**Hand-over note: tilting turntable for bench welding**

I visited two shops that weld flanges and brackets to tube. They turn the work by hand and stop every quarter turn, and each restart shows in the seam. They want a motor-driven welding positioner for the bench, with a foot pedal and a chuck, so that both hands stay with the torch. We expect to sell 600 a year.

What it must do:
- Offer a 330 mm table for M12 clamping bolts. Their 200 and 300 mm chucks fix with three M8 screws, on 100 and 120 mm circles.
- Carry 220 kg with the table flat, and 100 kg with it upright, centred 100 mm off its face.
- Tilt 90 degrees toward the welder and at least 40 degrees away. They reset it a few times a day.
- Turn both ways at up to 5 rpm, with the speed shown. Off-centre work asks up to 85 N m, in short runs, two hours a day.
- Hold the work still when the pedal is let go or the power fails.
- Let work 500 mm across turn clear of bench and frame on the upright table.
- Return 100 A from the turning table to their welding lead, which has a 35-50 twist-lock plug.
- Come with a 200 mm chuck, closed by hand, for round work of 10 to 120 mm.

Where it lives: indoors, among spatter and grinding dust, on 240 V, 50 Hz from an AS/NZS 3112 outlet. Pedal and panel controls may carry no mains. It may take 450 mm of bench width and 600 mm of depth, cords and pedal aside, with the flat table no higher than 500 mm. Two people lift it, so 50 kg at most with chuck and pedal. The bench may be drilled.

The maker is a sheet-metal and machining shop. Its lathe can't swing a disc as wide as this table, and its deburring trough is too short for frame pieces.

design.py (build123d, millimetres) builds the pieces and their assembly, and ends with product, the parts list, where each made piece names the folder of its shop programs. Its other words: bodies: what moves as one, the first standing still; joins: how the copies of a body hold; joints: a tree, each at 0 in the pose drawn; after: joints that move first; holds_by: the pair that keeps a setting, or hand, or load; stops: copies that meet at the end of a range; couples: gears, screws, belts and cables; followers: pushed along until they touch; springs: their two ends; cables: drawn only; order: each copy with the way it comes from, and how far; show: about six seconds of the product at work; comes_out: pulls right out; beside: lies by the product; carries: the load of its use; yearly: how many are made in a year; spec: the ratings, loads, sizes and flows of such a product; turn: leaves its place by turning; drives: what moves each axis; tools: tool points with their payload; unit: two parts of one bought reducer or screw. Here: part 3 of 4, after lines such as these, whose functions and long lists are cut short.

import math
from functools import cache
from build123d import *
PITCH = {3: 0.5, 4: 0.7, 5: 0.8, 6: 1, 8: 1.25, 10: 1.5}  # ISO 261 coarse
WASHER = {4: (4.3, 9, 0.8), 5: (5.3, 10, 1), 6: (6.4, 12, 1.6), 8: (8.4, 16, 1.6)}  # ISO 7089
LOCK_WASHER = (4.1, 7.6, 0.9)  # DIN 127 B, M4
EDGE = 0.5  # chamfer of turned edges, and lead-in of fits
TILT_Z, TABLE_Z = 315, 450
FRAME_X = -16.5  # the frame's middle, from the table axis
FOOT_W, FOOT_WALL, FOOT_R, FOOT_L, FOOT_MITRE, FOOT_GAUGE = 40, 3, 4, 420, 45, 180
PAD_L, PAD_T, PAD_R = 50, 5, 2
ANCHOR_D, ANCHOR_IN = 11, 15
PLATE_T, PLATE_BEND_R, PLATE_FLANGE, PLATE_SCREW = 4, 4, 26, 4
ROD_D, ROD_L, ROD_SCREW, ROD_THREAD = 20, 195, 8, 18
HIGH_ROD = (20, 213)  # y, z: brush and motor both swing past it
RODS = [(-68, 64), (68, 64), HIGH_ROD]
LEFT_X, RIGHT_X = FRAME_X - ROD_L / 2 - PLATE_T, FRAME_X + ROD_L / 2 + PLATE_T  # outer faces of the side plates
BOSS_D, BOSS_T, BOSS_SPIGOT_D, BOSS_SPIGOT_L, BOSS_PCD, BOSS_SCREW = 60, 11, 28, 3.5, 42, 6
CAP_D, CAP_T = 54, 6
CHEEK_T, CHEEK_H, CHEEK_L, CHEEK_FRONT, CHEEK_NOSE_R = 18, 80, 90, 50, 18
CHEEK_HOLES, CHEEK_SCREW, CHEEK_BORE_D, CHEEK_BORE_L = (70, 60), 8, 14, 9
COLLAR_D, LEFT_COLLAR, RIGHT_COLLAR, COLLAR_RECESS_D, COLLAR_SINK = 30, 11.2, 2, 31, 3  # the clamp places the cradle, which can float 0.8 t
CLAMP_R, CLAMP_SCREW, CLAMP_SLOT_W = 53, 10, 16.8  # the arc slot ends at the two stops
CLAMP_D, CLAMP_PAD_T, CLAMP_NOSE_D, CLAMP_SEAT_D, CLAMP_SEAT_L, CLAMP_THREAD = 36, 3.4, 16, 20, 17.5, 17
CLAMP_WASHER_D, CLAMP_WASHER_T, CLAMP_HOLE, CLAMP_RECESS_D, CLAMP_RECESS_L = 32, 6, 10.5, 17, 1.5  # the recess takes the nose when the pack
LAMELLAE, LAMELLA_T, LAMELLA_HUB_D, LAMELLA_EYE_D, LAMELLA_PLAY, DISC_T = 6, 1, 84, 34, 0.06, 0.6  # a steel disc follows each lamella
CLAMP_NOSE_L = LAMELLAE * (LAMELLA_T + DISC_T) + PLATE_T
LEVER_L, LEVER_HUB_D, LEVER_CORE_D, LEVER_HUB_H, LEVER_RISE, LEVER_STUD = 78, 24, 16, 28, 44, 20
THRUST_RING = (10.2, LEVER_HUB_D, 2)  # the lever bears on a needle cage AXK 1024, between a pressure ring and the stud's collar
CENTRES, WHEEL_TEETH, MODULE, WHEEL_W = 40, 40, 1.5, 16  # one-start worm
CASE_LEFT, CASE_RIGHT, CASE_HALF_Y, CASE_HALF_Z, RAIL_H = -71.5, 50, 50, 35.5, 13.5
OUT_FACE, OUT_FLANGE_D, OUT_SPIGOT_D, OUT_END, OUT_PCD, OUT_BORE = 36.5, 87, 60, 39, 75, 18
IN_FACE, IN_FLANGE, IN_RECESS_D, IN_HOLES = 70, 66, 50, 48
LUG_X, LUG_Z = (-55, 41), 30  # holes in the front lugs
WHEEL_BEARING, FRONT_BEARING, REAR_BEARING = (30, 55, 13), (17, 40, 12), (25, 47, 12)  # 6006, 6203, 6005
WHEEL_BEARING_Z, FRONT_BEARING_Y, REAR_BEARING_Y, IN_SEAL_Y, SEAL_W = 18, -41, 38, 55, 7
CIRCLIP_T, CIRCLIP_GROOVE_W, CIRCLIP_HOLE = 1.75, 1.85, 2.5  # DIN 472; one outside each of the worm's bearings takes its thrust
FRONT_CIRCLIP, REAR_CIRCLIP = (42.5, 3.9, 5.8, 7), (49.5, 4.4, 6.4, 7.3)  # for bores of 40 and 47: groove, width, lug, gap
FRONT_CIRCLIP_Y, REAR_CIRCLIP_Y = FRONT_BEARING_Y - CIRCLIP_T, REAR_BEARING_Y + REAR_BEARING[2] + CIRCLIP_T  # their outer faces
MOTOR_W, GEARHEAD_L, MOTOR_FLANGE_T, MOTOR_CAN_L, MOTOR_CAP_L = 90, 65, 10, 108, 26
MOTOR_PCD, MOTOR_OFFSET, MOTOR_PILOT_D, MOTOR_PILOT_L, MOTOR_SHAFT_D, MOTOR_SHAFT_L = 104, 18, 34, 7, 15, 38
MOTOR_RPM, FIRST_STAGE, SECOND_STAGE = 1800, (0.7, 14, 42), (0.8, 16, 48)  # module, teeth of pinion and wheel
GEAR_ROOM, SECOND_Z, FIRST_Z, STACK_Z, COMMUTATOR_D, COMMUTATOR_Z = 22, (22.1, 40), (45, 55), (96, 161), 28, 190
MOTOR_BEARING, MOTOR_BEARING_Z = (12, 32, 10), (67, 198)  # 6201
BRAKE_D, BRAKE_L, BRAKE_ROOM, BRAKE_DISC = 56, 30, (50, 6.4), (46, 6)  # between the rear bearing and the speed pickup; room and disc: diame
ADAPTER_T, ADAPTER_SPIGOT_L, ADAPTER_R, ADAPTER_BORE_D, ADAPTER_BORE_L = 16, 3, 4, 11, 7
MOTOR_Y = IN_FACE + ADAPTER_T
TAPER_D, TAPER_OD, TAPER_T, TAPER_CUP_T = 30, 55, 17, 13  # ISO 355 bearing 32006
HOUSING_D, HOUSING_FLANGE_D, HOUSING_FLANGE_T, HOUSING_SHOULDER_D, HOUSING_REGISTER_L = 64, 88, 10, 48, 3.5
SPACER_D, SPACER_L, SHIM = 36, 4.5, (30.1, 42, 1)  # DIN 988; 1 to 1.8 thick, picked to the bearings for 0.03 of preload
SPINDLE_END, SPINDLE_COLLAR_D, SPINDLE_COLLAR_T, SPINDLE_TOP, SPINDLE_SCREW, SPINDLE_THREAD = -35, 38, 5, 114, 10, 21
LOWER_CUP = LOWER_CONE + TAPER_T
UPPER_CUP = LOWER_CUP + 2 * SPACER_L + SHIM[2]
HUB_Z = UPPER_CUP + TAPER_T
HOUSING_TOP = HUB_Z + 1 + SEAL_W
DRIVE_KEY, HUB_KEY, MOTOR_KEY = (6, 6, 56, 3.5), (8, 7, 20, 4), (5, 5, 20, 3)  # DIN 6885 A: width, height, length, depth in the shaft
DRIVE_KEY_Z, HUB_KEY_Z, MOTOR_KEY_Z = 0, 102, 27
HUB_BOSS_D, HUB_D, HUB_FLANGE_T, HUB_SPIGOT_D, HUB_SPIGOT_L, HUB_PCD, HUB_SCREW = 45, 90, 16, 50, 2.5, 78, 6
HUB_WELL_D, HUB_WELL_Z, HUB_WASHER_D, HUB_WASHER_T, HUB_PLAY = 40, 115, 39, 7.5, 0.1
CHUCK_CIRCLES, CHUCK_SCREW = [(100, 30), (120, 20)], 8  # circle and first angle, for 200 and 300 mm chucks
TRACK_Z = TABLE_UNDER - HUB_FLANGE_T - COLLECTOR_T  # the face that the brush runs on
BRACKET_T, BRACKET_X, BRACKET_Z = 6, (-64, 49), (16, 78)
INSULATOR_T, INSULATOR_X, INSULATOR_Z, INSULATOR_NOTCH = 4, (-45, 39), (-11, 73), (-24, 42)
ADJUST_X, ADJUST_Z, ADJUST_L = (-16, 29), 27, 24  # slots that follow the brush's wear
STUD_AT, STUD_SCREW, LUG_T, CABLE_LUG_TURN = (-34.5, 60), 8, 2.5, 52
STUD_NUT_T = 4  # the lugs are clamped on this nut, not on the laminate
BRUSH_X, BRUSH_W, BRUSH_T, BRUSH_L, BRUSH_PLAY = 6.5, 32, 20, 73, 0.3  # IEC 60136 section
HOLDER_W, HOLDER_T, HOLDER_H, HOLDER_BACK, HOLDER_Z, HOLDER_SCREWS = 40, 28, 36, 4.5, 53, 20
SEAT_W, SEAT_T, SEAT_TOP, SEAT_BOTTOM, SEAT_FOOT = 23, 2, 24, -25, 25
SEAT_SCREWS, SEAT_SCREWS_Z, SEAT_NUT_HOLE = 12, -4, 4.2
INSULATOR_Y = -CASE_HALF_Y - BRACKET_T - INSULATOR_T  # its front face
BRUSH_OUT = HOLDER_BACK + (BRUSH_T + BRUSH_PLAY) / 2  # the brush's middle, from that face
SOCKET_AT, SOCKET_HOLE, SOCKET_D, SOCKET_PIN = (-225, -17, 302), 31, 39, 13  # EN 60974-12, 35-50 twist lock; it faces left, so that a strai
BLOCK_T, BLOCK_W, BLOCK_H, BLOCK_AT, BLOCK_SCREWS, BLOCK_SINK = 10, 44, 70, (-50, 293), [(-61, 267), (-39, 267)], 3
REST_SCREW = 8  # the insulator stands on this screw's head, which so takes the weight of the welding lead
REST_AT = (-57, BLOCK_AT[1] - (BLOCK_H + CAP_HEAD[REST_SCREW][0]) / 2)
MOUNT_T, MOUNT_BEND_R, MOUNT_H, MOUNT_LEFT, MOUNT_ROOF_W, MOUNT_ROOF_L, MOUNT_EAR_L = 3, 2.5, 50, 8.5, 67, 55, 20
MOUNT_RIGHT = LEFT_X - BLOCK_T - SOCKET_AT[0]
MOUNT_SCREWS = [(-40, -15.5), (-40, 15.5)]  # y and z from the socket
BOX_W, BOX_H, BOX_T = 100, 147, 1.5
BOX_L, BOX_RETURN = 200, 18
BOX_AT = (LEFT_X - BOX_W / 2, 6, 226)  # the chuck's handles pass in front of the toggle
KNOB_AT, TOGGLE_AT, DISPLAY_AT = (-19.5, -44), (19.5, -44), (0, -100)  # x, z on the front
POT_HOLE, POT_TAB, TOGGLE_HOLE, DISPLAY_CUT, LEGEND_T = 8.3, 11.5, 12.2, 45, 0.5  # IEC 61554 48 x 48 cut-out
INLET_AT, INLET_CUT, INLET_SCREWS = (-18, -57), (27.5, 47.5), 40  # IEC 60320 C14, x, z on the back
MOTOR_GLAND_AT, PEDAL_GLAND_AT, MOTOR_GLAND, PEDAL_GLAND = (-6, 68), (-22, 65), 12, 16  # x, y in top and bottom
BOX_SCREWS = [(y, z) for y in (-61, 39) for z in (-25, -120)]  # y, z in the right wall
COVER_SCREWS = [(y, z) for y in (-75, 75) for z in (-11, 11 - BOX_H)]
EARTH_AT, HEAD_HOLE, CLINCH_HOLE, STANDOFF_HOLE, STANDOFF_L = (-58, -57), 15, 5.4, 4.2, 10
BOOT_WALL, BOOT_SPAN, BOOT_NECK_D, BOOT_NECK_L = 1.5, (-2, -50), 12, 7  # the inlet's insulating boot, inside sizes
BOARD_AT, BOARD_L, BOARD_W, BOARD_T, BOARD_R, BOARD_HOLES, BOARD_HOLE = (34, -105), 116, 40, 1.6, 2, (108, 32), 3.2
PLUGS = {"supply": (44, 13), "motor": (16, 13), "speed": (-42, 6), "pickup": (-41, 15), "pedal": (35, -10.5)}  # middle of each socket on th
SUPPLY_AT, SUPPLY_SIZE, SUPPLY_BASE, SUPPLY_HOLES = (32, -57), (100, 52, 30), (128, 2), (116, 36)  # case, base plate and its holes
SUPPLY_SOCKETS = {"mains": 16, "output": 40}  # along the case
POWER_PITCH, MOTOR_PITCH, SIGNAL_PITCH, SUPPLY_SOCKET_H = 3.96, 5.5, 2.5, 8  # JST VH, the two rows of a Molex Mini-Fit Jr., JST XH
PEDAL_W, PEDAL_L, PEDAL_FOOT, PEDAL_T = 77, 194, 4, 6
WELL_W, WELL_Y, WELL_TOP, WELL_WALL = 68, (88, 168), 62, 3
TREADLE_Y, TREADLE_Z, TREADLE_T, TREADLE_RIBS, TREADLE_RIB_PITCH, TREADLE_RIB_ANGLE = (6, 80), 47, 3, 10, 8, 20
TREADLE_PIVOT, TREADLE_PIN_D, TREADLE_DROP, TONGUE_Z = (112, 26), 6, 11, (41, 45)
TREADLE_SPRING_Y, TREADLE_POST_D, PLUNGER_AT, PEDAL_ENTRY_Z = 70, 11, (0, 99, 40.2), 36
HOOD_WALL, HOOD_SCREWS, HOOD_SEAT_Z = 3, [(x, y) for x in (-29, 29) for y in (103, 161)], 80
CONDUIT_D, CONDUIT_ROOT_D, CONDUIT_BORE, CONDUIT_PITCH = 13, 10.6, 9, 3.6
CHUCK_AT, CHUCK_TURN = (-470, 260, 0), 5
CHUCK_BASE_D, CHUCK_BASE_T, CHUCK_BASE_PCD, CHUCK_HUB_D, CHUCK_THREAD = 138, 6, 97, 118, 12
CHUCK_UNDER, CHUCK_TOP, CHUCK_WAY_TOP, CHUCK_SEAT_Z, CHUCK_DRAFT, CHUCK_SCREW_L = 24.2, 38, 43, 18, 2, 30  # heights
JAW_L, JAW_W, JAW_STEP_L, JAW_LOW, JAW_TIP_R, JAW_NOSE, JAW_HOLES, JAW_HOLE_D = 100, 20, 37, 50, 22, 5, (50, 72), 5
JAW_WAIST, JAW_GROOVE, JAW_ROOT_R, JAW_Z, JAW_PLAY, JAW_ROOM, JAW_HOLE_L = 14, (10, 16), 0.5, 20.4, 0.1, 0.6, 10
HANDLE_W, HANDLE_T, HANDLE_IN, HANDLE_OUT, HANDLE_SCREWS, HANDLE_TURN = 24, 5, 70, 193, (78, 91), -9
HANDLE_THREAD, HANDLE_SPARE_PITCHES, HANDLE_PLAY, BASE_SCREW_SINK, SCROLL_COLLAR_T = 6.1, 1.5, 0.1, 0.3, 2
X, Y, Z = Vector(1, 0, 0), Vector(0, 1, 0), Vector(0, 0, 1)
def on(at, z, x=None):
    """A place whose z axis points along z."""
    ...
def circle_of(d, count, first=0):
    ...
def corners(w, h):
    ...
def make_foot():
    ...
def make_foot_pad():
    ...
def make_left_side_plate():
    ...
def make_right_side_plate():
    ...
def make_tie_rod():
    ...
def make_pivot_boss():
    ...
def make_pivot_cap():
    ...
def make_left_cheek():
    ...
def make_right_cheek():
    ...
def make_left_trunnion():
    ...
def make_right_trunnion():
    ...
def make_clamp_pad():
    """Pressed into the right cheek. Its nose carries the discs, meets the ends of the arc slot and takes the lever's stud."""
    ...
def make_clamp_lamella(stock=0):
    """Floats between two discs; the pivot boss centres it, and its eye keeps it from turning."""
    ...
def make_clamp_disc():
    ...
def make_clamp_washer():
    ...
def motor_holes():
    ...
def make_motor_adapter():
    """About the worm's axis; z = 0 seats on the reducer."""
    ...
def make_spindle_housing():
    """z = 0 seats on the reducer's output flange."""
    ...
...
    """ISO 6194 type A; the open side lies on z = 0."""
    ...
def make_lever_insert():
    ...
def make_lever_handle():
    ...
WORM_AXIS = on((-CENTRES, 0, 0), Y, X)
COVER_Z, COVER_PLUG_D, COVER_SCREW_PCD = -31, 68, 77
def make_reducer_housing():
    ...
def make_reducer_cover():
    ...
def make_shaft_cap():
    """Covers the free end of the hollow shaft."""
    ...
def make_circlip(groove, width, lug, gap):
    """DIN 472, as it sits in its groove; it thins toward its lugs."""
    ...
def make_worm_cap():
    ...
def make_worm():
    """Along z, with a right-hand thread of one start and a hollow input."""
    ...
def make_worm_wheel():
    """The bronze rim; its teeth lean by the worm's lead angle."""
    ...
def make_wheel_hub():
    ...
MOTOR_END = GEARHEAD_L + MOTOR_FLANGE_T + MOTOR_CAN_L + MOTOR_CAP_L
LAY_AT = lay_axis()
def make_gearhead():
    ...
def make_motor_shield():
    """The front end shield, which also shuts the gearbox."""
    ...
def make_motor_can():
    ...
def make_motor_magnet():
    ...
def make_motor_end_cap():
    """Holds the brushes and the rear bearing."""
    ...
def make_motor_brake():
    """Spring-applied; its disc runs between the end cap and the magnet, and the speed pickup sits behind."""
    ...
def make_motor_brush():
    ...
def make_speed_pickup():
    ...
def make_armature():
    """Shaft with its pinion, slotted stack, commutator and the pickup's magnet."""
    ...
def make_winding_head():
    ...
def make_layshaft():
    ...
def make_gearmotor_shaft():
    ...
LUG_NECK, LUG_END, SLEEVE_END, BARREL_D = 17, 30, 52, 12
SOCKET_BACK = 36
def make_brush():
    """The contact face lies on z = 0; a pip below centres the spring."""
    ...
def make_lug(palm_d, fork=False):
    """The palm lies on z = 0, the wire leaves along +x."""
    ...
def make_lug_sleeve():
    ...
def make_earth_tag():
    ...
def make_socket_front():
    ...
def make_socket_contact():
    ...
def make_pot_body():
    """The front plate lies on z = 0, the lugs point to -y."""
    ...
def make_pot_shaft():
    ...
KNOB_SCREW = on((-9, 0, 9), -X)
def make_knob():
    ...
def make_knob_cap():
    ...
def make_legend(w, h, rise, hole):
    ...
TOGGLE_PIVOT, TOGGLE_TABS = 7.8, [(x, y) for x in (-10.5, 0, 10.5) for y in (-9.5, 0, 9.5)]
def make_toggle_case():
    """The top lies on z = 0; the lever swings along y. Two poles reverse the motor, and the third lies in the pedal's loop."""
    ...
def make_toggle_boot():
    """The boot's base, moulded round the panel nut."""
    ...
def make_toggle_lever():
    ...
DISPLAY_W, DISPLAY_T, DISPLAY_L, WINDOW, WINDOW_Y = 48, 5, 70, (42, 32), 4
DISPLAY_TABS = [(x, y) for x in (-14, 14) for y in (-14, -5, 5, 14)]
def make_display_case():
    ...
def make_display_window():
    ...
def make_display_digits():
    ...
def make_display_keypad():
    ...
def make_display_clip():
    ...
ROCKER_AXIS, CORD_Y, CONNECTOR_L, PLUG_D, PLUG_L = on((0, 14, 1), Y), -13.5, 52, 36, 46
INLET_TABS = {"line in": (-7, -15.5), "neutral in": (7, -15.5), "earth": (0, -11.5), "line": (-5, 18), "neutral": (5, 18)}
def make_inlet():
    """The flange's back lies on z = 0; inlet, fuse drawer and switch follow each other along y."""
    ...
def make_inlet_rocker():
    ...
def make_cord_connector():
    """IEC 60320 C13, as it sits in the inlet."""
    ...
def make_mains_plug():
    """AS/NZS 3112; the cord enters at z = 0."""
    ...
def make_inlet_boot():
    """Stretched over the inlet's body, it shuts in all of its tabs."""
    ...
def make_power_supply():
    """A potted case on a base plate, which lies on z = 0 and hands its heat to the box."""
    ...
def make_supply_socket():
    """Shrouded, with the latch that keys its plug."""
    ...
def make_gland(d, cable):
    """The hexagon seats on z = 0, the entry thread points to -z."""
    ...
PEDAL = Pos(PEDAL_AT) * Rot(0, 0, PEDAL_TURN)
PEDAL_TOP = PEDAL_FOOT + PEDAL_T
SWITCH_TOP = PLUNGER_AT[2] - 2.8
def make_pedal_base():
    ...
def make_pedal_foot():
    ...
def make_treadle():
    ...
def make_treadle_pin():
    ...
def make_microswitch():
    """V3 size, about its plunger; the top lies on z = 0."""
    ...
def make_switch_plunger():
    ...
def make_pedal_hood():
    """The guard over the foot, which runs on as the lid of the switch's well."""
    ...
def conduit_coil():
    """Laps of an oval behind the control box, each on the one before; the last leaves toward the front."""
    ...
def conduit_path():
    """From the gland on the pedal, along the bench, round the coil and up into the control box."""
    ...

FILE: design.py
def make_conduit():
    points, ahead = conduit_path()
    path = Edge.make_spline(points, tangents=[ahead, Z])
    ribs, coil = round(path.length / CONDUIT_PITCH), [path.param_at_point(conduit_coil()[end]) for end in (0, -1)]
    steps = [(0.0, CONDUIT_D), (0.3, CONDUIT_D), (0.5, CONDUIT_ROOT_D), (0.8, CONDUIT_ROOT_D)]

    def hoop(along, d):
        way = path.tangent_at(along)
        return Edge.make_circle(d / 2, Plane(origin=path.position_at(along), z_dir=way, x_dir=way.cross(Vector(1, -1, 1))))

    outside = [hoop((k + part) / ribs, d) for k in range(ribs) for part, d in (steps[:k % 3 == 0] if coil[0] < k / ribs < coil[1] else steps)] + [hoop(1, CONDUIT_D)]
    hoops = outside + [hoop(1 - k / 160, CONDUIT_BORE) for k in range(161)]
    with BuildPart() as conduit:
        add(Solid(Shell([Face.make_surface_from_curves(a, b) for a, b in zip(hoops, hoops[1:] + hoops[:1])])), clean=False)
    return conduit.part


# ======== Places
CRADLE = Pos(0, 0, TILT_Z)
LEFT, RIGHT = on((LEFT_X, 0, TILT_Z), X, Y), on((RIGHT_X, 0, TILT_Z), -X, -Y)
LEFT_CHEEK, RIGHT_CHEEK = on((CASE_LEFT, 0, TILT_Z), -X, -Y), on((CASE_RIGHT, 0, TILT_Z), X, Y)
FLIP = Rot(0, 180, 0)
CLAMP = RIGHT_CHEEK * Pos(CLAMP_R, 0, CHEEK_T)
CLAMP_OUT, PACK_PITCH = CLAMP_PAD_T + CLAMP_NOSE_L, LAMELLA_T + DISC_T
LEVER = CLAMP * Pos(0, 0, CLAMP_OUT + CLAMP_WASHER_T) * Rot(0, 0, 90)
WORM = CRADLE * WORM_AXIS
ADAPTER, MOTOR = WORM * Pos(0, 0, IN_FACE), WORM * Pos(0, 0, MOTOR_Y)
ROTOR, LAYSHAFT = MOTOR * Pos(MOTOR_OFFSET, 0), MOTOR * Pos(*LAY_AT)
TAPERS = [CRADLE * Pos(0, 0, LOWER_CUP) * FLIP, CRADLE * Pos(0, 0, UPPER_CUP)]
WHEEL_SIDES = [CRADLE, CRADLE * FLIP]
BRACKET = CRADLE * on((0, -CASE_HALF_Y, 0), -Y, X)
PLATE_BACK, PLATE_FRONT = BRACKET * Pos(0, 0, BRACKET_T), BRACKET * Pos(0, 0, BRACKET_T + INSULATOR_T)
FORK_LUG = PLATE_FRONT * Pos(*STUD_AT, STUD_NUT_T) * Rot(0, 0, -90)
CABLE_LUG = FORK_LUG * Pos(0, 0, LUG_T) * Rot(0, 0, -CABLE_LUG_TURN)
BRUSH = CRADLE * Pos(BRUSH_X, INSULATOR_Y - BRUSH_OUT, 0)
SPRING = BRUSH * Pos(0, 0, SEAT_BOTTOM + SEAT_T)
BLOCK, SOCKET = on((LEFT_X, *BLOCK_AT), -X, -Y), on(SOCKET_AT, -X, -Y)
BOX = Pos(BOX_AT)
POT, TOGGLE, DISPLAY = (BOX * on((x, -BOX_L / 2, z), -Y, X) for x, z in (KNOB_AT, TOGGLE_AT, DISPLAY_AT))
BEHIND = Pos(0, 0, -BOX_T)
KNOB = POT * Pos(0, 0, 1.5) * Rot(0, 0, -5)
INLET = BOX * on((INLET_AT[0], BOX_L / 2, INLET_AT[1]), Y, Z)
MAINS_PLUG = on((-184, 440, PLUG_D / 2), Y, -X)  # on the bench behind the box
TOP_GLAND, BOTTOM_GLAND = BOX * Pos(*MOTOR_GLAND_AT), BOX * Pos(*PEDAL_GLAND_AT, -BOX_H) * FLIP
PEDAL_ENTRY = PEDAL * on((0, WELL_Y[1], PEDAL_ENTRY_Z), Y)
SWITCH = PEDAL * Pos(*PLUNGER_AT[:2], SWITCH_TOP)
CHUCK = Pos(CHUCK_AT) * Rot(0, 0, CHUCK_TURN)
JAWS = [CHUCK * Rot(0, 0, 120 * k) * Pos(JAW_TIP_R, 0, JAW_Z) for k in range(3)]
FEET_X = [FRAME_X - FOOT_GAUGE / 2, FRAME_X + FOOT_GAUGE / 2]
ANCHOR_Y = FOOT_L / 2 - ANCHOR_IN
ANCHOR = Pos(FEET_X[0], -ANCHOR_Y, PAD_T + FOOT_WALL)  # the hole in which the crate's bolt is kept
BOXED_END = on((LEFT_X, *HIGH_ROD), -X)  # its screw's head lies in the control box's wall, without a washer
ROD_ENDS = [on((x, y, z), way) for x, way, rods in ((LEFT_X, -X, RODS[:2]), (RIGHT_X, X, RODS)) for y, z in rods]
BOSS_HOLES = [Pos(x, y) for x, y in circle_of(BOSS_PCD, 3, 90)]
EARS = [on(Vector(SOCKET_AT) + Vector(MOUNT_RIGHT - MOUNT_T, y, z), -X) for y, z in MOUNT_SCREWS]
LARGE_WASHER_5, LARGE_WASHER_6 = (5.3, 15, 1), (6.4, 18, 1.6)  # outlines of ISO 7093


def on_wall(at, inward=0):
    """A place on the control box's right wall, looking in."""
    return BOX * on((BOX_W / 2 - inward, *at), -X, -Y)


BOARD = on_wall(BOARD_AT, STANDOFF_L)

EARTHS = [BOX * on((x, *EARTH_AT), way, Y) for x, way in ((BOX_W / 2 - BOX_T, -X), (-BOX_W / 2, X))]  # inside the box, and inside its cover
SUPPLY = on_wall(SUPPLY_AT, BOX_T)

if __name__ == "__main__":
    foot, pad, rod, boss = make_foot(), make_foot_pad(), make_tie_rod(), make_pivot_boss()
    jaw, handle = make_chuck_jaw(), make_chuck_handle()
    lamella, clamp_disc = make_clamp_lamella(), make_clamp_disc()
    assembly = Compound(children=[
        *[Pos(x, 0, PAD_T + FOOT_W / 2) * foot for x in FEET_X],  # Foot
        *[Pos(x, 0, 0) * Rot(0, 0, turn) * Pos(0, -ANCHOR_Y, 0) * pad for x in FEET_X for turn in (0, 180)],  # Foot pad
        LEFT * make_left_side_plate(),  # Left side plate-1
        RIGHT * make_right_side_plate(),  # Right side plate-1
        *[on((LEFT_X + PLATE_T, y, z), X) * rod for y, z in RODS],  # Tie rod
        *[end * make_washer(ROD_SCREW) for end in ROD_ENDS],  # Tie rod washer
        *[place * make_cap_screw(ROD_SCREW, 20) for place in (BOXED_END, *[end * Pos(0, 0, WASHER[ROD_SCREW][2]) for end in ROD_ENDS])],  # Tie rod screw
        ANCHOR * ring(*LARGE_WASHER_6),  # Transit large washer-1
        ANCHOR * Pos(0, 0, LARGE_WASHER_6[2]) * make_washer(6),  # Transit washer-1
        ANCHOR * Pos(0, 0, LARGE_WASHER_6[2] + WASHER[6][2]) * make_transit_bolt(),  # Transit bolt-1
        ANCHOR * Pos(0, 0, -FOOT_WALL) * FLIP * make_square_nut(),  # Transit nut-1
        *[side * Pos(0, 0, PLATE_T) * boss for side in (LEFT, RIGHT)],  # Pivot boss
        *[side * Pos(0, 0, PLATE_T + BOSS_T) * make_pivot_bush() for side in (LEFT, RIGHT)],  # Pivot bush
        LEFT * FLIP * make_pivot_cap(),  # Pivot cap-1
        *[LEFT * FLIP * hole * Pos(0, 0, CAP_T) * make_cap_screw(BOSS_SCREW, 20) for hole in BOSS_HOLES],  # Cap screw
        *[RIGHT * FLIP * hole * make_washer(BOSS_SCREW) for hole in BOSS_HOLES],  # Boss washer
        *[RIGHT * FLIP * hole * Pos(0, 0, WASHER[BOSS_SCREW][2]) * make_cap_screw(BOSS_SCREW, 16) for hole in BOSS_HOLES],  # Boss screw
        LEFT_CHEEK * make_left_cheek(),  # Left cheek-1
        RIGHT_CHEEK * make_right_cheek(),  # Right cheek-1
        LEFT_CHEEK * Pos(0, 0, CHEEK_T) * make_left_trunnion(),  # Left trunnion-1
        RIGHT_CHEEK * Pos(0, 0, CHEEK_T - COLLAR_SINK) * make_right_trunnion(),  # Right trunnion-1
        *[cheek * Pos(x, y, CHEEK_T - CHEEK_BORE_L) * make_cap_screw(CHEEK_SCREW, 20) for cheek in (LEFT_CHEEK, RIGHT_CHEEK) for x, y in corners(*CHEEK_HOLES)],  # Cheek screw
        CLAMP * make_clamp_pad(),  # Clamp pad-1
        *[RIGHT * Pos(0, 0, CLAMP_NOSE_L - LAMELLA_T - k * PACK_PITCH) * lamella for k in range(LAMELLAE)],  # Clamp lamella
        *[CLAMP * Pos(0, 0, CLAMP_PAD_T + LAMELLA_T + k * PACK_PITCH) * clamp_disc for k in range(LAMELLAE)],  # Clamp disc
        CLAMP * Pos(0, 0, CLAMP_OUT) * make_clamp_washer(),  # Clamp washer-1
        LEVER * ring(*THRUST_RING),  # Clamp lever pressure ring-1
        LEVER * Pos(0, 0, THRUST_RING[2]) * ring(*THRUST_RING),  # Clamp lever needle cage-1
        LEVER * make_lever_insert(),  # Clamp lever stud-1
        LEVER * make_lever_handle(),  # Clamp lever-1
        CRADLE * make_reducer_housing(),  # Reducer housing-1
        CRADLE * make_reducer_cover(),  # Reducer cover-1
        *[CRADLE * Pos(x, y, -OUT_FACE) * FLIP * make_sunk_screw(4, 12) for x, y in circle_of(COVER_SCREW_PCD, 4, 0)],  # Reducer cover screw
        CRADLE * make_wheel_hub(),  # Wheel hub-1
        CRADLE * make_worm_wheel(),  # Worm wheel-1
        *[side * Pos(0, 0, WHEEL_BEARING_Z) * make_outer_ring(*WHEEL_BEARING) for side in WHEEL_SIDES],  # Wheel bearing outer ring
        *[side * Pos(0, 0, WHEEL_BEARING_Z) * make_inner_ring(*WHEEL_BEARING) for side in WHEEL_SIDES],  # Wheel bearing inner ring
        *[side * Pos(0, 0, OUT_END - SEAL_W - EDGE) * make_lip_seal(WHEEL_BEARING[0], 47) for side in WHEEL_SIDES],  # Output seal
        WORM * make_worm(),  # Worm-1
        WORM * Pos(0, 0, FRONT_BEARING_Y) * make_outer_ring(*FRONT_BEARING),  # Worm front bearing outer ring-1
        WORM * Pos(0, 0, FRONT_BEARING_Y) * make_inner_ring(*FRONT_BEARING),  # Worm front bearing inner ring-1
        WORM * Pos(0, 0, REAR_BEARING_Y) * make_outer_ring(*REAR_BEARING),  # Worm rear bearing outer ring-1
        WORM * Pos(0, 0, REAR_BEARING_Y) * make_inner_ring(*REAR_BEARING),  # Worm rear bearing inner ring-1
        WORM * Pos(0, 0, FRONT_CIRCLIP_Y) * make_circlip(*FRONT_CIRCLIP),  # Worm front circlip-1
        WORM * Pos(0, 0, REAR_CIRCLIP_Y - CIRCLIP_T) * make_circlip(*REAR_CIRCLIP),  # Worm rear circlip-1
        WORM * Pos(0, 0, IN_SEAL_Y) * make_lip_seal(*REAR_BEARING[:2]),  # Input seal-1
        CRADLE * Pos(0, 0, -OUT_FACE) * FLIP * make_shaft_cap(),  # Shaft guard cap-1
        WORM * Pos(0, 0, -CASE_HALF_Y) * make_worm_cap(),  # Worm end cap-1
        ADAPTER * make_motor_adapter(),  # Motor adapter-1
        *[ADAPTER * Pos(x, y, ADAPTER_T - ADAPTER_BORE_L) * make_cap_screw(6, 20) for x, y in corners(IN_HOLES, IN_HOLES)],  # Adapter screw
        MOTOR * make_gearhead(),  # Gearhead-1
        MOTOR * make_motor_shield(),  # Motor end shield-1
        ROTOR * make_motor_can(),  # Motor stator-1
        *[ROTOR * Rot(0, 0, turn) * make_motor_magnet() for turn in (-70, 110)],  # Motor magnet
        ROTOR * make_motor_end_cap(),  # Motor end cap-1
        *[ROTOR * on((0, 0, COMMUTATOR_Z), Y * side) * make_motor_brush() for side in (-1, 1)],  # Motor brush
        ROTOR * make_speed_pickup(),  # Speed pickup-1
        ROTOR * make_motor_brake(),  # Motor brake-1
        ROTOR * Pos(0, 0, MOTOR_END + (BRAKE_ROOM[1] - BRAKE_DISC[1]) / 2) * ring(MOTOR_BEARING[0], *BRAKE_DISC),  # Brake disc-1
        *[ROTOR * Pos(0, 0, z) * make_outer_ring(*MOTOR_BEARING) for z in MOTOR_BEARING_Z],  # Motor bearing outer ring
        *[ROTOR * Pos(0, 0, z) * make_inner_ring(*MOTOR_BEARING) for z in MOTOR_BEARING_Z],  # Motor bearing inner ring
        ROTOR * make_armature(),  # Motor rotor-1
        *[ROTOR * on((0, 0, z), way) * make_winding_head() for z, way in zip(STACK_Z, (-Z, Z))],  # Rotor winding
        LAYSHAFT * make_layshaft(),  # Layshaft-1
        MOTOR * make_gearmotor_shaft(),  # Gearmotor shaft-1
        MOTOR * on((MOTOR_SHAFT_D / 2 - MOTOR_KEY[3], 0, -MOTOR_KEY_Z), X, Z) * make_key(MOTOR_KEY),  # Motor key-1
        *[MOTOR * Pos(x, y, GEARHEAD_L + MOTOR_FLANGE_T) * make_cap_screw(6, 90) for x, y in motor_holes()],  # Motor screw
        CRADLE * Pos(0, 0, OUT_FACE) * make_spindle_housing(),  # Spindle housing-1
        *[CRADLE * Pos(x, y, OUT_FACE + HOUSING_FLANGE_T) * make_cap_screw(6, 20) for x, y in circle_of(OUT_PCD, 4, 45)],  # Housing screw
        *[place * make_taper_cup() for place in TAPERS],  # Spindle bearing outer ring
        *[place * make_taper_cone() for place in TAPERS],  # Spindle bearing inner ring
        *[CRADLE * Pos(0, 0, z) * make_bearing_spacer() for z in (LOWER_CUP, UPPER_CUP - SPACER_L)],  # Bearing spacer
        CRADLE * Pos(0, 0, LOWER_CUP + SPACER_L) * ring(*SHIM),  # Bearing shim-1
        CRADLE * Pos(0, 0, HOUSING_TOP - SEAL_W) * make_lip_seal(HUB_BOSS_D, TAPER_OD),  # Hub seal-1
        CRADLE * make_spindle(),  # Spindle-1
        CRADLE * on((OUT_BORE / 2 - DRIVE_KEY[3], 0, DRIVE_KEY_Z), X, Z) * make_key(DRIVE_KEY),  # Drive key-1
        CRADLE * on((TAPER_D / 2 - HUB_KEY[3], 0, HUB_KEY_Z), X, Z) * make_key(HUB_KEY),  # Hub key-1
        CRADLE * Pos(0, 0, HUB_Z) * make_table_hub(),  # Table hub-1
        CRADLE * Pos(0, 0, HUB_WELL_Z) * make_hub_washer(),  # Hub washer-1
        CRADLE * Pos(0, 0, HUB_WELL_Z + HUB_WASHER_T) * make_sunk_screw(SPINDLE_SCREW, 25),  # Centre screw, thread lock-1
        Pos(0, 0, TABLE_Z) * make_table(),  # Table-1
        CRADLE * Pos(0, 0, TRACK_Z) * make_collector_ring(),  # Collector ring-1
        *[CRADLE * Pos(x, y, TRACK_Z) * FLIP * make_cap_screw(HUB_SCREW, 30) for x, y in circle_of(HUB_PCD, 6)],  # Table screw
        BRACKET * make_brush_bracket(),  # Brush bracket-1
        *[PLATE_BACK * Pos(x, LUG_Z) * make_sunk_screw(5, 12) for x in LUG_X],  # Bracket screw
        PLATE_BACK * make_brush_plate(),  # Brush plate-1
        *[PLATE_FRONT * Pos(x, ADJUST_Z) * ring(*LARGE_WASHER_5) for x in ADJUST_X],  # Brush plate washer
        *[PLATE_FRONT * Pos(x, ADJUST_Z, LARGE_WASHER_5[2]) * make_cap_screw(5, 10) for x in ADJUST_X],  # Brush plate screw
        CRADLE * Pos(BRUSH_X, INSULATOR_Y, HOLDER_Z) * make_brush_holder(),  # Brush holder-1
        CRADLE * Pos(BRUSH_X, INSULATOR_Y, SEAT_BOTTOM) * make_spring_seat(),  # Spring seat-1
        *[PLATE_BACK * Pos(x, y) * FLIP * make_sunk_screw(4, 8) for x, y in brush_plate_screws()[4]],  # Holder screw
        *[PLATE_BACK * Pos(x, y) * FLIP * make_sunk_screw(3, 8) for x, y in brush_plate_screws()[3]],  # Seat screw
        *[PLATE_FRONT * Pos(x, y, SEAT_T) * make_clinch_nut(3, SEAT_NUT_HOLE, 6.3, 1.5) for x, y in brush_plate_screws()[3]],  # Seat nut
        SPRING * make_spring_guide(),  # Spring guide-1
        SPRING * Pos(0, 0, -SEAT_T) * FLIP * make_pan_screw(4, 8),  # Guide screw-1
        SPRING * make_brush_spring(),  # Brush spring-1
        BRUSH * Pos(0, 0, TRACK_Z) * make_brush(),  # Earth brush-1
        FORK_LUG * make_lug(24, fork=True),  # Fork lug-1
        CABLE_LUG * make_lug(19),  # Cable lug-1
        CABLE_LUG * on((0, 0, BARREL_D / 2), X) * make_lug_sleeve(),  # Lug sleeve-1
        CABLE_LUG * Pos(0, 0, LUG_T) * make_cap_screw(STUD_SCREW, 25),  # Terminal screw-1
        PLATE_FRONT * Pos(*STUD_AT) * make_nut(STUD_SCREW, height=STUD_NUT_T),  # Terminal thin nut-1
        PLATE_BACK * Pos(*STUD_AT) * FLIP * make_washer(STUD_SCREW),  # Terminal washer-1
        PLATE_BACK * Pos(*STUD_AT, -WASHER[STUD_SCREW][2]) * FLIP * make_nut(STUD_SCREW),  # Terminal nut-1
        on((LEFT_X, *REST_AT), -X) * make_cap_screw(REST_SCREW, 10),  # Insulator rest screw-1
        BLOCK * make_socket_insulator(),  # Socket insulator-1
        *[BLOCK * Pos(x, y, BLOCK_T) * make_sunk_screw(PLATE_SCREW, 14) for x, y in block_holes()[0]],  # Insulator screw
        Pos(SOCKET_AT) * make_socket_bracket(),  # Socket bracket-1
        *[BLOCK * Pos(x, y, BLOCK_SINK) * FLIP * make_sunk_screw(5, 20) for x, y in block_holes()[1]],  # Socket bracket screw
        *[ear * make_washer(5) for ear in EARS],  # Socket bracket washer
        *[ear * Pos(0, 0, WASHER[5][2]) * make_nut(5) for ear in EARS],  # Socket bracket nut
        SOCKET * make_socket_front(),  # Welding socket front-1
        SOCKET * make_socket_contact(),  # Welding socket contact-1
        SOCKET * Pos(0, 0, -MOUNT_T) * FLIP * ring(16, SOCKET_D, 16),  # Welding socket back-1
        SOCKET * Pos(0, 0, -MOUNT_T - 16) * FLIP * make_nut(16, 22, 5),  # Welding socket nut-1
        BOX * make_control_box(),  # Control box-1
        BOX * make_box_chassis(),  # Box chassis-1
        BOX * make_cover_rail(),  # Cover rail-1
        *[on_wall(at, BOX_T) * make_cap_screw(PLATE_SCREW, 6) for at in BOX_SCREWS],  # Box screw
        *[BOX * on((BOX_T - BOX_W / 2, y, z), X) * make_clinch_nut(4, CLINCH_HOLE, 7.9, 2) for y, z in COVER_SCREWS],  # Cover nut
        on_wall((0, 0), BOX_W) * make_box_cover(),  # Box cover-1
        *[on_wall(at, BOX_W + BOX_T) * make_pan_screw(4, 8) for at in COVER_SCREWS],  # Cover screw
        *[on_wall(at) * ring(3, STANDOFF_HOLE, STANDOFF_L) for at in BOARD_POSTS],  # Board standoff
        BOARD * make_control_board(),  # Control board-1
        SUPPLY * make_power_supply(),  # Power supply-1
        *[SUPPLY * Pos(x, 0, SUPPLY_SIZE[2]) * make_supply_socket() for x in SUPPLY_SOCKETS.values()],  # Supply socket
        *[on_wall(at) * make_clinch_stud() for at in SUPPLY_STUDS],  # Supply stud
        *[on_wall(at, BOX_T + SUPPLY_BASE[1]) * make_lock_washer() for at in SUPPLY_STUDS],  # Supply lock washer
        *[on_wall(at, BOX_T + SUPPLY_BASE[1] + LOCK_WASHER[2]) * make_nut(4) for at in SUPPLY_STUDS],  # Supply nut
        *[on_wall(at, STANDOFF_L + BOARD_T) * make_pan_screw(3, 6) for at in BOARD_POSTS],  # Board screw
        *[place * BEHIND * make_clinch_stud() for place in EARTHS],  # Earth stud
        *[place * make_earth_tag() for place in EARTHS],  # Earth ring terminal
        *[place * Pos(0, 0, 0.8) * make_washer(4) for place in EARTHS],  # Earth washer
        *[place * Pos(0, 0, 0.8 + WASHER[4][2]) * make_lock_washer() for place in EARTHS],  # Earth lock washer
        *[place * Pos(0, 0, 0.8 + WASHER[4][2] + LOCK_WASHER[2]) * make_nut(4) for place in EARTHS],  # Earth nut
        POT * BEHIND * make_pot_body(),  # Speed potentiometer-1
        POT * BEHIND * make_pot_shaft(),  # Potentiometer shaft-1
        POT * make_legend(35, 26, 6, POT_HOLE),  # Speed legend plate-1
        POT * Pos(0, 0, LEGEND_T) * make_nut(8, 11, 2.5),  # Potentiometer nut-1
        KNOB * make_knob(),  # Speed knob-1
        KNOB * Pos(0, 0, 15.5) * make_knob_cap(),  # Speed knob cap-1
        KNOB * KNOB_SCREW * make_set_screw(3, 6),  # Knob set screw-1
        TOGGLE * BEHIND * make_toggle_case(),  # Direction switch-1
        TOGGLE * BEHIND * Pos(0, 0, TOGGLE_PIVOT) * make_toggle_lever(),  # Direction switch lever-1
        TOGGLE * make_legend(27, 48, 2, TOGGLE_HOLE),  # Direction legend plate-1
        TOGGLE * Pos(0, 0, LEGEND_T) * make_toggle_boot(),  # Switch boot-1
        DISPLAY * make_display_case(),  # Speed display-1
        DISPLAY * make_display_window(),  # Display window-1
        DISPLAY * make_display_digits(),  # Display digits-1
        DISPLAY * make_display_keypad(),  # Display keypad-1
        DISPLAY * BEHIND * make_display_clip(),  # Display clip-1
        INLET * make_inlet(),  # Mains inlet-1
        INLET * make_inlet_rocker(),  # Mains switch rocker-1
        INLET * make_inlet_boot(),  # Inlet boot-1
        INLET * make_cord_connector(),  # Cord connector-1
        MAINS_PLUG * make_mains_plug(),  # Mains plug-1
        *[INLET * Pos(side * INLET_SCREWS / 2, 0, 3) * make_sunk_screw(3, 8) for side in (-1, 1)],  # Inlet screw
        *[INLET * Pos(side * INLET_SCREWS / 2, 0, -BOX_T) * FLIP * make_nut(3) for side in (-1, 1)],  # Inlet nut
        TOP_GLAND * make_gland(MOTOR_GLAND, 6),  # Motor cable gland-1
        TOP_GLAND * BEHIND * FLIP * make_nut(MOTOR_GLAND, 17, 5),  # Motor gland nut-1
        *[place * make_gland(PEDAL_GLAND, CONDUIT_D - 0.08) for place in (BOTTOM_GLAND, PEDAL_ENTRY)],  # Conduit gland
        BOTTOM_GLAND * BEHIND * FLIP * make_nut(PEDAL_GLAND, 22, 5),  # Conduit gland nut-1
        Pos(0, 0, 0) * make_conduit(),  # Pedal conduit-1
        PEDAL * make_pedal_base(),  # Pedal base-1
        *[PEDAL * Pos(x, y) * make_pedal_foot() for x in (-30, 30) for y in (9, PEDAL_L - 20)],  # Pedal foot
        PEDAL * make_treadle(),  # Pedal treadle-1
        PEDAL * on((0, *TREADLE_PIVOT), X) * make_treadle_pin(),  # Treadle pin-1
        PEDAL * Pos(0, TREADLE_SPRING_Y, PEDAL_TOP) * ring(11.6, 14, TREADLE_Z - TREADLE_T - PEDAL_TOP),  # Treadle spring-1
        SWITCH * make_microswitch(),  # Pedal microswitch-1
        SWITCH * make_switch_plunger(),  # Microswitch plunger-1
        PEDAL * make_pedal_hood(),  # Pedal hood-1
        *[PEDAL * Pos(x, y, HOOD_SEAT_Z) * make_pan_screw(4, 25) for x, y in HOOD_SCREWS],  # Hood screw
        CHUCK * make_chuck_body(),  # Chuck body-1
        CHUCK * make_chuck_base(),  # Chuck base-1
        *[CHUCK * Pos(x, y, BASE_SCREW_SINK) * FLIP * make_sunk_screw(5, 16) for x, y in BASE_SCREWS],  # Chuck base screw
        CHUCK * Pos(0, 0, CHUCK_BASE_T) * make_scroll(),  # Scroll-1
        *[CHUCK * Pos(0, 0, CHUCK_BASE_T) * Rot(0, 0, HANDLE_TURN + turn) * handle for turn in (0, 180)],  # Chuck handle
        *[CHUCK * Pos(x, y, CHUCK_BASE_T) * FLIP * make_sunk_screw(4, 10) for x, y in handle_screws()],  # Handle screw
        *[place * jaw for place in JAWS],  # Chuck jaw
        *[CHUCK * Pos(x, y, CHUCK_SCREW_L) * make_cap_screw(CHUCK_SCREW, CHUCK_SCREW_L) for x, y in CHUCK_BOLTS],  # Chuck mounting screw
    ])


# ======== The product
def xyz(point):
    return [round(v, 4) for v in (point.position if isinstance(point, Location) else Vector(point))]


def spot(place, x=0, y=0, z=0):
    return (place * Pos(x, y, z)).position


def toward(place, x=0, y=0, z=1):
    return spot(place, x, y, z) - place.position


def each(name, last=1, first=1):
    return [f"{name}-{k}" for k in range(first, last + 1)]


def one(*names):
    return [f"{name}-1" for name in names]


def put(copies, way=None, travel=40, **more):
    return {"put": copies, **({"from": xyz(way), "travel": travel} if way is not None else {}), **more}


def slip(copies, *moves):
    """A step by several straight moves, from the place outward."""
    return {"put": copies, "path": [xyz(move) for move in moves]}


def made(name, material, finish, **more):
    return {name: {"folder": name.lower().replace(" ", "_"), "material": material, "finish": finish, **more}}


def bought(what, finish, material=None, grams=None, **more):
    return {"bought": what, "finish": finish, **({"material": material} if material else {}), **({"grams": grams} if grams else {}), **more}


def thread(d, start, end, male=False, pitch=None):
    return {"male": male, "d": d, "pitch": pitch or PITCH[d], "from": xyz(start), "to": xyz(end)}


def cable(d, finish, start, end, *points):
    """Leaves its first point along start and reaches its last along end; a point is a place on the frame, or (body, place)."""
    points = [(p[0], Vector(p[1])) if isinstance(p, tuple) and isinstance(p[0], str) else ("frame", Vector(p)) for p in points]
    ways = [start, *[(b[1] - a[1]).normalized() + (c[1] - b[1]).normalized() for a, b, c in zip(points, points[1:], points[2:])], end]
    return {"d": d, "finish": finish, "through": [[body, xyz(at), xyz(Vector(way).normalized())] for (body, at), way in zip(points, ways)]}


def in_box(x, y, z):
    return spot(BOX, x, y, z)


def plug(name, pin, pitch, pins=2):
    """A pin of one of the board's sockets; the pitch is negative where the socket is turned round."""
    return spot(BOARD, PLUGS[name][0] + (pin - (pins + 1) / 2) * pitch, PLUGS[name][1], BOARD_T + 1)

def supply_pin(socket, across=0):
    return spot(SUPPLY, SUPPLY_SOCKETS[socket], across, SUPPLY_SIZE[2] + SUPPLY_SOCKET_H)


def boot_neck(x, y):
    """The two ends of a lead's way through the boot's neck."""
    return [spot(INLET, x, y, BOOT_SPAN[1] + z) for z in (2, -BOOT_NECK_L)]


def pot_lug(pin):
    """The lug for that pin of the board's socket: pin 1, the fast end, goes to the clockwise end of the track, on the operator's right."""
    return spot(POT * BEHIND, 7.5 * (2 - pin), -22, -3.5)


def inlet_tab(name):
    return spot(INLET, *INLET_TABS[name], -32)


def toggle_tab(k):
    return spot(TOGGLE * BEHIND, *TOGGLE_TABS[k], -28)


def display_tab(k):
    return spot(DISPLAY, *DISPLAY_TABS[k], -DISPLAY_L - 2)


def brush_lead(side, depth, *between):
    start = spot(BRUSH, side * (BRUSH_W / 2 - 2), depth, TRACK_Z - BRUSH_L)
    return cable(6, SLEEVING, (-0.5 * (side > 0) - 0.3, 0, -1), Z, ("brush", start), *[("cradle", p) for p in between], ("cradle", spot(FORK_LUG, LUG_END, 3 * side, BARREL_D / 2 - depth / 2)))


MOTOR_CORES = in_box(MOTOR_GLAND_AT[0], 4, -27)  # the motor cable keeps its sheath up to here, past the inlet and its lead
MAINS_CORES = boot_neck(0, 2.4)[0]  # the supply's lead is stripped only inside the boot
GREY, BLACK, ZINC, BRIGHT = "#66748f paint", "blackened steel", "zinc steel", "ground steel"
BLACK_PLASTIC, RUBBER, SLEEVING, PEDAL_GREY = "black plastic", "black rubber", "#4a4c54 rubber", "#b2b8c4 paint"
MILD, C45, ALLOY, SHEET, LAMINATE, BEARING_STEEL = "mild steel S235", "steel C45", "alloy steel 42CrMo4", "steel DC01", "phenolic laminate", "bearing steel 100Cr6"
REDUCER = "worm reducer NMRV040, 40:1, self-locking, hollow output 18, hollow input 15"
GEARMOTOR = "DC motor 24 V 125 W 1800 rpm, 90 mm frame, with 9:1 spur gearbox, spring-applied brake 1 N m 24 V and Hall encoder"
CLAMP_LEVER, TAPER = "ratcheting clamp lever with thrust needle bearing, die-cast zinc, raised 78 mm handle, stud M10 x 20", "taper roller bearing 32006, 30 x 55 x 17"
WELD_SOCKET, TACHOMETER = "welding panel socket 35-50, twist lock, 315 A", "panel tachometer 48 x 48, four digits, 24 V DC 2 W"
POTENTIOMETER, TOGGLE_SWITCH = "rotary potentiometer 24 mm, 4k7 linear, round shaft, M8", "heavy toggle switch, three poles, on-off-on, 15 A 28 V DC, M12 bush, with rubber-sleeved lever"
MAINS_INLET, FOOT_SWITCH = "C14 power entry module, T3.15 A fuse and two-pole rocker switch, 250 V, flange for two screws", "foot switch with guard, momentary, 15 A 250 V"
CONTROL_KNOB = "fluted control knob 29 x 16 with aluminium cap, tapped M3, 6 mm shaft"
POWER_SUPPLY = "enclosed power supply, potted, cooled through its base plate, 100 to 240 V in, 24 V 7.5 A out, 11 A peak"

REDUCER_THREADS = [
    *[thread(6, (x, y, OUT_FACE), (x, y, OUT_FACE - 12)) for x, y in circle_of(OUT_PCD, 4, 45)],
    *[thread(CHEEK_SCREW, (x, y, z), (x - 13 * side, y, z)) for x, side in ((CASE_LEFT, -1), (CASE_RIGHT, 1)) for y, z in corners(*CHEEK_HOLES)],
    *[thread(5, (x, -CASE_HALF_Y, LUG_Z), (x, 10 - CASE_HALF_Y, LUG_Z)) for x in LUG_X],
    *[thread(6, (x - CENTRES, IN_FACE, z), (x - CENTRES, IN_FACE - 12, z)) for x, z in corners(IN_HOLES, IN_HOLES)],
]
PEDAL_THREADS = [
    thread(PEDAL_GLAND, (0, WELL_Y[1], PEDAL_ENTRY_Z), (0, WELL_Y[1] - WELL_WALL, PEDAL_ENTRY_Z), False, 1.5),
    *[thread(4, (x, y, WELL_TOP), (x, y, WELL_TOP - 10)) for x, y in HOOD_SCREWS],
]
REDUCER_FIXED = [*one("Reducer housing", "Reducer cover", "Worm front bearing outer ring", "Worm rear bearing outer ring", "Worm front circlip", "Worm rear circlip", "Input seal", "Worm end cap", "Shaft guard cap"), *each("Reducer cover screw", 4), *each("Wheel bearing outer ring", 2), *each("Output seal", 2)]
REDUCER_WHEEL = [*one("Wheel hub", "Worm wheel"), *each("Wheel bearing inner ring", 2)]
REDUCER_WORM = one("Worm", "Worm front bearing inner ring", "Worm rear bearing inner ring")
MOTOR_CASE = [*one("Gearhead", "Motor end shield", "Motor stator", "Motor end cap", "Speed pickup", "Motor brake"), *each("Motor magnet", 2), *each("Motor brush", 2), *each("Motor bearing outer ring", 2)]
MOTOR_ROTOR = [*one("Motor rotor", "Brake disc"), *each("Rotor winding", 2), *each("Motor bearing inner ring", 2)]
PEDAL_PARTS = [*one("Pedal base", "Pedal treadle", "Treadle pin", "Treadle spring", "Pedal microswitch", "Microswitch plunger", "Pedal hood"), *each("Pedal foot", 4), *each("Hood screw", 4)]
EARTH_PARTS = ["Earth ring terminal", "Earth washer", "Earth lock washer", "Earth nut"]
SUPPLY_PARTS = [*one("Power supply"), *each("Supply socket", 2)]
LEVER_PARTS = one("Clamp lever stud", "Clamp lever", "Clamp lever pressure ring", "Clamp lever needle cage")
LOOSE, OFF = 120, (LEVER_STUD - CLAMP_WASHER_T) / PITCH[CLAMP_SCREW] * 360  # degrees that free the clamp, and that take its lever out
JAWS_SHUT, JAWS_OPEN = ((JAW_W - JAW_PLAY) / 2 - JAW_NOSE) / math.sqrt(3), 70  # radius of the tips when they meet, and while two teeth still drive
FIRST_RATIO, SECOND_RATIO = (wheel / pinion for module, pinion, wheel in (FIRST_STAGE, SECOND_STAGE))
RATIO = FIRST_RATIO * SECOND_RATIO * WHEEL_TEETH

product = {
    "name": "Tilting welding positioner, 330 mm turntable",
    "yearly": 600,
    "pieces": {
        **made("Foot", MILD, GREY),
        **made("Foot pad", MILD, GREY),
        **made("Left side plate", MILD, GREY),
        **made("Right side plate", MILD, GREY),
        **made("Tie rod", MILD, BLACK),
        **made("Pivot boss", MILD, BLACK),
        **made("Pivot cap", MILD, BLACK),
        **made("Left cheek", MILD, BLACK),
        **made("Right cheek", MILD, BLACK),
        **made("Left trunnion", C45, BLACK),
        **made("Right trunnion", C45, BLACK),
        **made("Clamp pad", ALLOY, BLACK),  # quenched and tempered bar
        **made("Clamp lamella", "spring steel", BLACK),  # hardened and tempered strip
        **made("Clamp disc", C45, BLACK),
        **made("Clamp washer", C45, BLACK),
        **made("Motor adapter", "aluminium 6061-T6", "aluminium"),
        **made("Spindle housing", MILD, BLACK),
        **made("Spindle", ALLOY, "steel"),
        **made("Bearing spacer", C45, "steel"),
        **made("Table hub", C45, "steel"),  # bright, since the welding current crosses its clamped faces
        **made("Hub washer", C45, BLACK),
        **made("Table", MILD, "steel"),
        **made("Collector ring", MILD, "steel"),
        **made("Brush bracket", MILD, BLACK),
        **made("Brush plate", LAMINATE, "#d4bb3c plastic"),
        **made("Brush holder", MILD, ZINC),
        **made("Spring seat", SHEET, ZINC),
        **made("Spring guide", MILD, ZINC),
        **made("Brush spring", "stainless steel 304", "stainless steel"),
        **made("Socket insulator", LAMINATE, "#ecead6 plastic"),
        **made("Socket bracket", MILD, GREY),
        **made("Control box", SHEET, GREY),
        **made("Box chassis", SHEET, GREY),
        **made("Cover rail", SHEET, GREY),
        **made("Box cover", SHEET, GREY),
        **made("Control board", "FR4", "green"),
        **made("Chuck body", "cast iron", "#47636b paint"),
        **made("Chuck base", MILD, BLACK),
        **made("Scroll", C45, BLACK),
        **made("Chuck jaw", "case-hardening steel 16MnCr5", BLACK),
        **made("Chuck handle", MILD, BLACK),
        **{name: bought(size, BLACK) for name, size in {
            "Tie rod screw": "ISO4762 M8x20", "Tie rod washer": "ISO7089 M8", "Cheek screw": "ISO4762 M8x20", "Terminal screw": "ISO4762 M8x25", "Insulator rest screw": "ISO4762 M8x10",
            "Cap screw": "ISO4762 M6x20", "Adapter screw": "ISO4762 M6x20", "Housing screw": "ISO4762 M6x20", "Table screw": "ISO4762 M6x30",
            "Boss screw": "ISO4762 M6x16", "Boss washer": "ISO7089 M6", "Box screw": "ISO4762 M4x6", "Motor screw": "ISO4762 M6x90",
            "Centre screw, thread lock": "ISO10642 M10x25", "Bracket screw": "ISO10642 M5x12", "Brush plate screw": "ISO4762 M5x10",
            "Chuck mounting screw": "ISO4762 M8x30", "Chuck base screw": "ISO10642 M5x16", "Handle screw": "ISO10642 M4x10", "Transit washer": "ISO7089 M6", "Knob set screw": "ISO4026 M3x6",
        }.items()},
        **{name: bought(size, ZINC) for name, size in {
            "Transit bolt": "ISO4017 M6x10", "Holder screw": "ISO10642 M4x8", "Seat screw": "ISO10642 M3x8", "Seat nut": "CLINCH M3",
            "Terminal thin nut": "ISO4035 M8", "Guide screw": "ISO7045 M4x8", "Terminal washer": "ISO7089 M8",
            "Terminal nut": "ISO4032 M8", "Insulator screw": "ISO10642 M4x14", "Socket bracket screw": "ISO10642 M5x20",
            "Socket bracket washer": "ISO7089 M5", "Socket bracket nut": "ISO4032 M5", "Cover nut": "CLINCH M4", "Cover screw": "ISO7045 M4x8",
            "Board standoff": "STANDOFF M3x10", "Board screw": "ISO7045 M3x6", "Earth stud": "STUD M4x12", "Earth washer": "ISO7089 M4",
            "Earth nut": "ISO4032 M4", "Supply stud": "STUD M4x12", "Supply nut": "ISO4032 M4", "Inlet screw": "ISO10642 M3x8", "Inlet nut": "ISO4032 M3",
        }.items()},
        "Transit large washer": bought("large washer ISO7093 M6, 6.4 x 18 x 1.6", BLACK, "steel", 2.8),
        "Transit nut": bought("thin square nut DIN562 M6", ZINC, "steel", 1.8, threads=[thread(6, (0, 0, 0), (0, 0, 3.2))]),
        "Brush plate washer": bought("insulating washer 5.3 x 15 x 1, black laminate", BLACK_PLASTIC, LAMINATE, 0.2),  # it lies 1 mm from the live holder
        "Pivot bush": bought("flanged composite bush 20 x 23 x 11.5, flange 30", "tin-plated steel", "mild steel strip with sintered bronze and PTFE lining", 12),
        "Clamp lever stud": bought(CLAMP_LEVER, ZINC, "steel", 46, threads=[thread(CLAMP_SCREW, (0, 0, 0), (0, 0, -LEVER_STUD), True)]),
        "Clamp lever pressure ring": bought(CLAMP_LEVER, BLACK, BEARING_STEEL, 6),
        "Clamp lever needle cage": bought(CLAMP_LEVER, BLACK, BEARING_STEEL, 3),
        "Clamp lever": bought(CLAMP_LEVER, "#34373d paint", "zinc die casting", 101),
        "Reducer housing": bought(REDUCER, "aluminium", "aluminium A380", 1120, threads=REDUCER_THREADS),
        "Reducer cover": bought(REDUCER, "aluminium", "aluminium A380", 115),
        "Reducer cover screw": bought(REDUCER, ZINC, "steel", 1.5),
        "Wheel hub": bought(REDUCER, "steel", "ductile iron", 390),
        "Worm wheel": bought(REDUCER, "bronze", "phosphor bronze", 140),
        "Worm": bought(REDUCER, BRIGHT, "case-hardening steel 16MnCr5", 265),
        "Wheel bearing outer ring": bought(REDUCER, BRIGHT, BEARING_STEEL, 80),
        "Wheel bearing inner ring": bought(REDUCER, BRIGHT, BEARING_STEEL, 36),
        "Worm front bearing outer ring": bought(REDUCER, BRIGHT, BEARING_STEEL, 46),
        "Worm front bearing inner ring": bought(REDUCER, BRIGHT, BEARING_STEEL, 19),
        "Worm rear bearing outer ring": bought(REDUCER, BRIGHT, BEARING_STEEL, 55),
        "Worm rear bearing inner ring": bought(REDUCER, BRIGHT, BEARING_STEEL, 25),
        "Worm front circlip": bought(REDUCER, BLACK, "spring steel", 5),
        "Worm rear circlip": bought(REDUCER, BLACK, "spring steel", 6.5),
        "Output seal": bought(REDUCER, RUBBER, "rubber NBR", 9),
        "Input seal": bought(REDUCER, RUBBER, "rubber NBR", 10),
        "Worm end cap": bought(REDUCER, "#3e4046 rubber", "rubber NBR", 9),
        "Shaft guard cap": bought(REDUCER, BLACK_PLASTIC, "PP", 6),
        "Gearhead": bought(GEARMOTOR, "#34373d paint", "aluminium A380", 800),
        "Motor end shield": bought(GEARMOTOR, "aluminium", "aluminium A380", 320),
        "Motor stator": bought(GEARMOTOR, "#4b4f57 paint", "steel", 1325),
        "Motor magnet": bought(GEARMOTOR, "#2b2b2e plastic", "ferrite", 215),
        "Motor end cap": bought(GEARMOTOR, "aluminium", "aluminium A380", 215),
        "Motor brush": bought(GEARMOTOR, "#3a3a3c plastic", "graphite", 2),
        "Speed pickup": bought(GEARMOTOR, "green plastic", "FR4", 2),
        "Motor brake": bought(GEARMOTOR, "#34373d paint", "steel", 450),
        "Brake disc": bought(GEARMOTOR, "steel", "steel", 70),
        "Motor bearing outer ring": bought(GEARMOTOR, BRIGHT, BEARING_STEEL, 26),
        "Motor bearing inner ring": bought(GEARMOTOR, BRIGHT, BEARING_STEEL, 11),
        "Motor rotor": bought(GEARMOTOR, "steel", "steel", 1525),
        "Rotor winding": bought(GEARMOTOR, "copper", "copper", 110),
        "Layshaft": bought(GEARMOTOR, BRIGHT, "steel", 92),
        "Gearmotor shaft": bought(GEARMOTOR, BRIGHT, "steel", 210),
        "Motor key": bought("parallel key DIN6885 A 5 x 5 x 20, steel C45", "steel", C45, 3.7),
        "Drive key": bought("parallel key DIN6885 A 6 x 6 x 56, steel C45", "steel", C45, 15.5),
        "Hub key": bought("parallel key DIN6885 A 8 x 7 x 20, steel C45", "steel", C45, 8),
        "Spindle bearing outer ring": bought(TAPER, BRIGHT, BEARING_STEEL, 56),
        "Spindle bearing inner ring": bought(TAPER, BRIGHT, BEARING_STEEL, 114),
        "Bearing shim": bought("shim ring 30 x 42 x 1, steel, DIN 988", "steel", "spring steel", 5.3),
        "Hub seal": bought("rotary shaft seal 45 x 55 x 7, type A, nbr", RUBBER, "rubber NBR", 8),
        "Earth brush": bought("copper-graphite earth brush 32 x 20 x 73, 120 A, with four leads", "#8f8782 plastic", "copper graphite", 215),
        "Fork lug": bought("fork terminal 35 mm2, M8", "tin", "copper, tinned", 22),
        "Cable lug": bought("bare ring terminal 35 mm2, M8, with its sleeve", "tin", "copper, tinned", 20),
        "Lug sleeve": bought("bare ring terminal 35 mm2, M8, with its sleeve", SLEEVING, "rubber", 3),
        "Welding socket front": bought(WELD_SOCKET, BLACK_PLASTIC, "bakelite", 14),
        "Welding socket back": bought(WELD_SOCKET, BLACK_PLASTIC, "bakelite", 20),
        "Welding socket contact": bought(WELD_SOCKET, "brass", "brass", 50, threads=[thread(16, (0, 0, -15), (0, 0, -SOCKET_BACK), True, 1.5)]),
        "Welding socket nut": bought(WELD_SOCKET, "brass", "brass", 9, threads=[thread(16, (0, 0, 0), (0, 0, 5), False, 1.5)]),
        "Earth ring terminal": bought("bare earth ring tag M4 for 1 mm2 wire", "tin", "copper, tinned", 1),
        **{name: bought("split lock washer DIN127 B M4", ZINC, "spring steel", 0.2) for name in ("Earth lock washer", "Supply lock washer")},
        "Speed potentiometer": bought(POTENTIOMETER, ZINC, "zinc steel", 20, threads=[thread(8, (0, 0, 1), (0, 0, 8), True, 0.75)]),
        "Potentiometer shaft": bought(POTENTIOMETER, BLACK_PLASTIC, "PA6", 1),
        "Potentiometer nut": bought("panel nut M8 x 0.75", "nickel", "brass", 1.5, threads=[thread(8, (0, 0, 0), (0, 0, 2.5), False, 0.75)]),
        "Speed legend plate": bought("legend plate for a potentiometer, 35 x 26", BLACK_PLASTIC, "aluminium", 1.2),
        "Speed knob": bought(CONTROL_KNOB, BLACK_PLASTIC, "bakelite", 9, threads=[thread(3, spot(KNOB_SCREW, z=-6), spot(KNOB_SCREW, z=4))]),
        "Speed knob cap": bought(CONTROL_KNOB, "aluminium", "aluminium", 0.5),
        "Direction switch": bought(TOGGLE_SWITCH, BLACK_PLASTIC, "thermoset plastic", 38, threads=[thread(12, (0, 0, 0.5), (0, 0, 10), True, 1)]),
        "Direction switch lever": bought(TOGGLE_SWITCH, RUBBER, "brass", 6),
        "Direction legend plate": bought("legend plate for a toggle switch, 27 x 48", "white plastic", "aluminium", 1.6),
        "Switch boot": bought("toggle switch boot with moulded-in nut M12 x 1", RUBBER, "brass", 3, threads=[thread(12, (0, 0, 0), (0, 0, 8), False, 1)]),
        "Speed display": bought(TACHOMETER, "#dde1ea plastic", "ABS V0", 115),
        "Display window": bought(TACHOMETER, "#26262a plastic", "PC", 1),
        "Display digits": bought(TACHOMETER, "#b0948c plastic", "PC", 4),
        "Display keypad": bought(TACHOMETER, "#34373d plastic", "PC", 1),
        "Display clip": bought("panel clip for 48 x 48 instruments", "white plastic", "PA6", 5),
        "Mains inlet": bought(MAINS_INLET, BLACK_PLASTIC, "PA6 V0", 28),
        "Mains switch rocker": bought(MAINS_INLET, "red plastic", "PC", 1.5),
        "Inlet boot": bought("insulating boot for a C14 power entry module, silicone rubber, flame retardant", RUBBER, "silicone rubber", 15),
        "Cord connector": bought("moulded C13 connector of the mains cord, 10 A 250 V", BLACK_PLASTIC, "PVC", 22),
        "Mains plug": bought("moulded three-pin mains plug AS/NZS 3112, 10 A 250 V", BLACK_PLASTIC, "PVC", 35),
        "Power supply": bought(POWER_SUPPLY, "aluminium", "aluminium", 360),
        "Supply socket": bought(POWER_SUPPLY, "white plastic", "PA6", 1.5),
        "Motor cable gland": bought("dome cable gland M12 x 1.5, black polyamide, for 6 mm cable", BLACK_PLASTIC, "PA6", 4, threads=[thread(MOTOR_GLAND, (0, 0, 0), (0, 0, -8), True, 1.5)]),
        "Motor gland nut": bought("gland locknut M12 x 1.5", BLACK_PLASTIC, "PA6", 1, threads=[thread(MOTOR_GLAND, (0, 0, 0), (0, 0, 5), False, 1.5)]),
        "Conduit gland": bought("conduit gland M16 x 1.5 with locking clip, for corrugated conduit 13", BLACK_PLASTIC, "PA6", 6, threads=[thread(PEDAL_GLAND, (0, 0, 0), (0, 0, -8), True, 1.5)]),
        "Conduit gland nut": bought("gland locknut M16 x 1.5", BLACK_PLASTIC, "PA6", 1.3, threads=[thread(PEDAL_GLAND, (0, 0, 0), (0, 0, 5), False, 1.5)]),
        "Pedal conduit": bought("corrugated conduit 13, flexible hose, 2 m", "#24272e plastic", "PA6", 84, flexible=True),
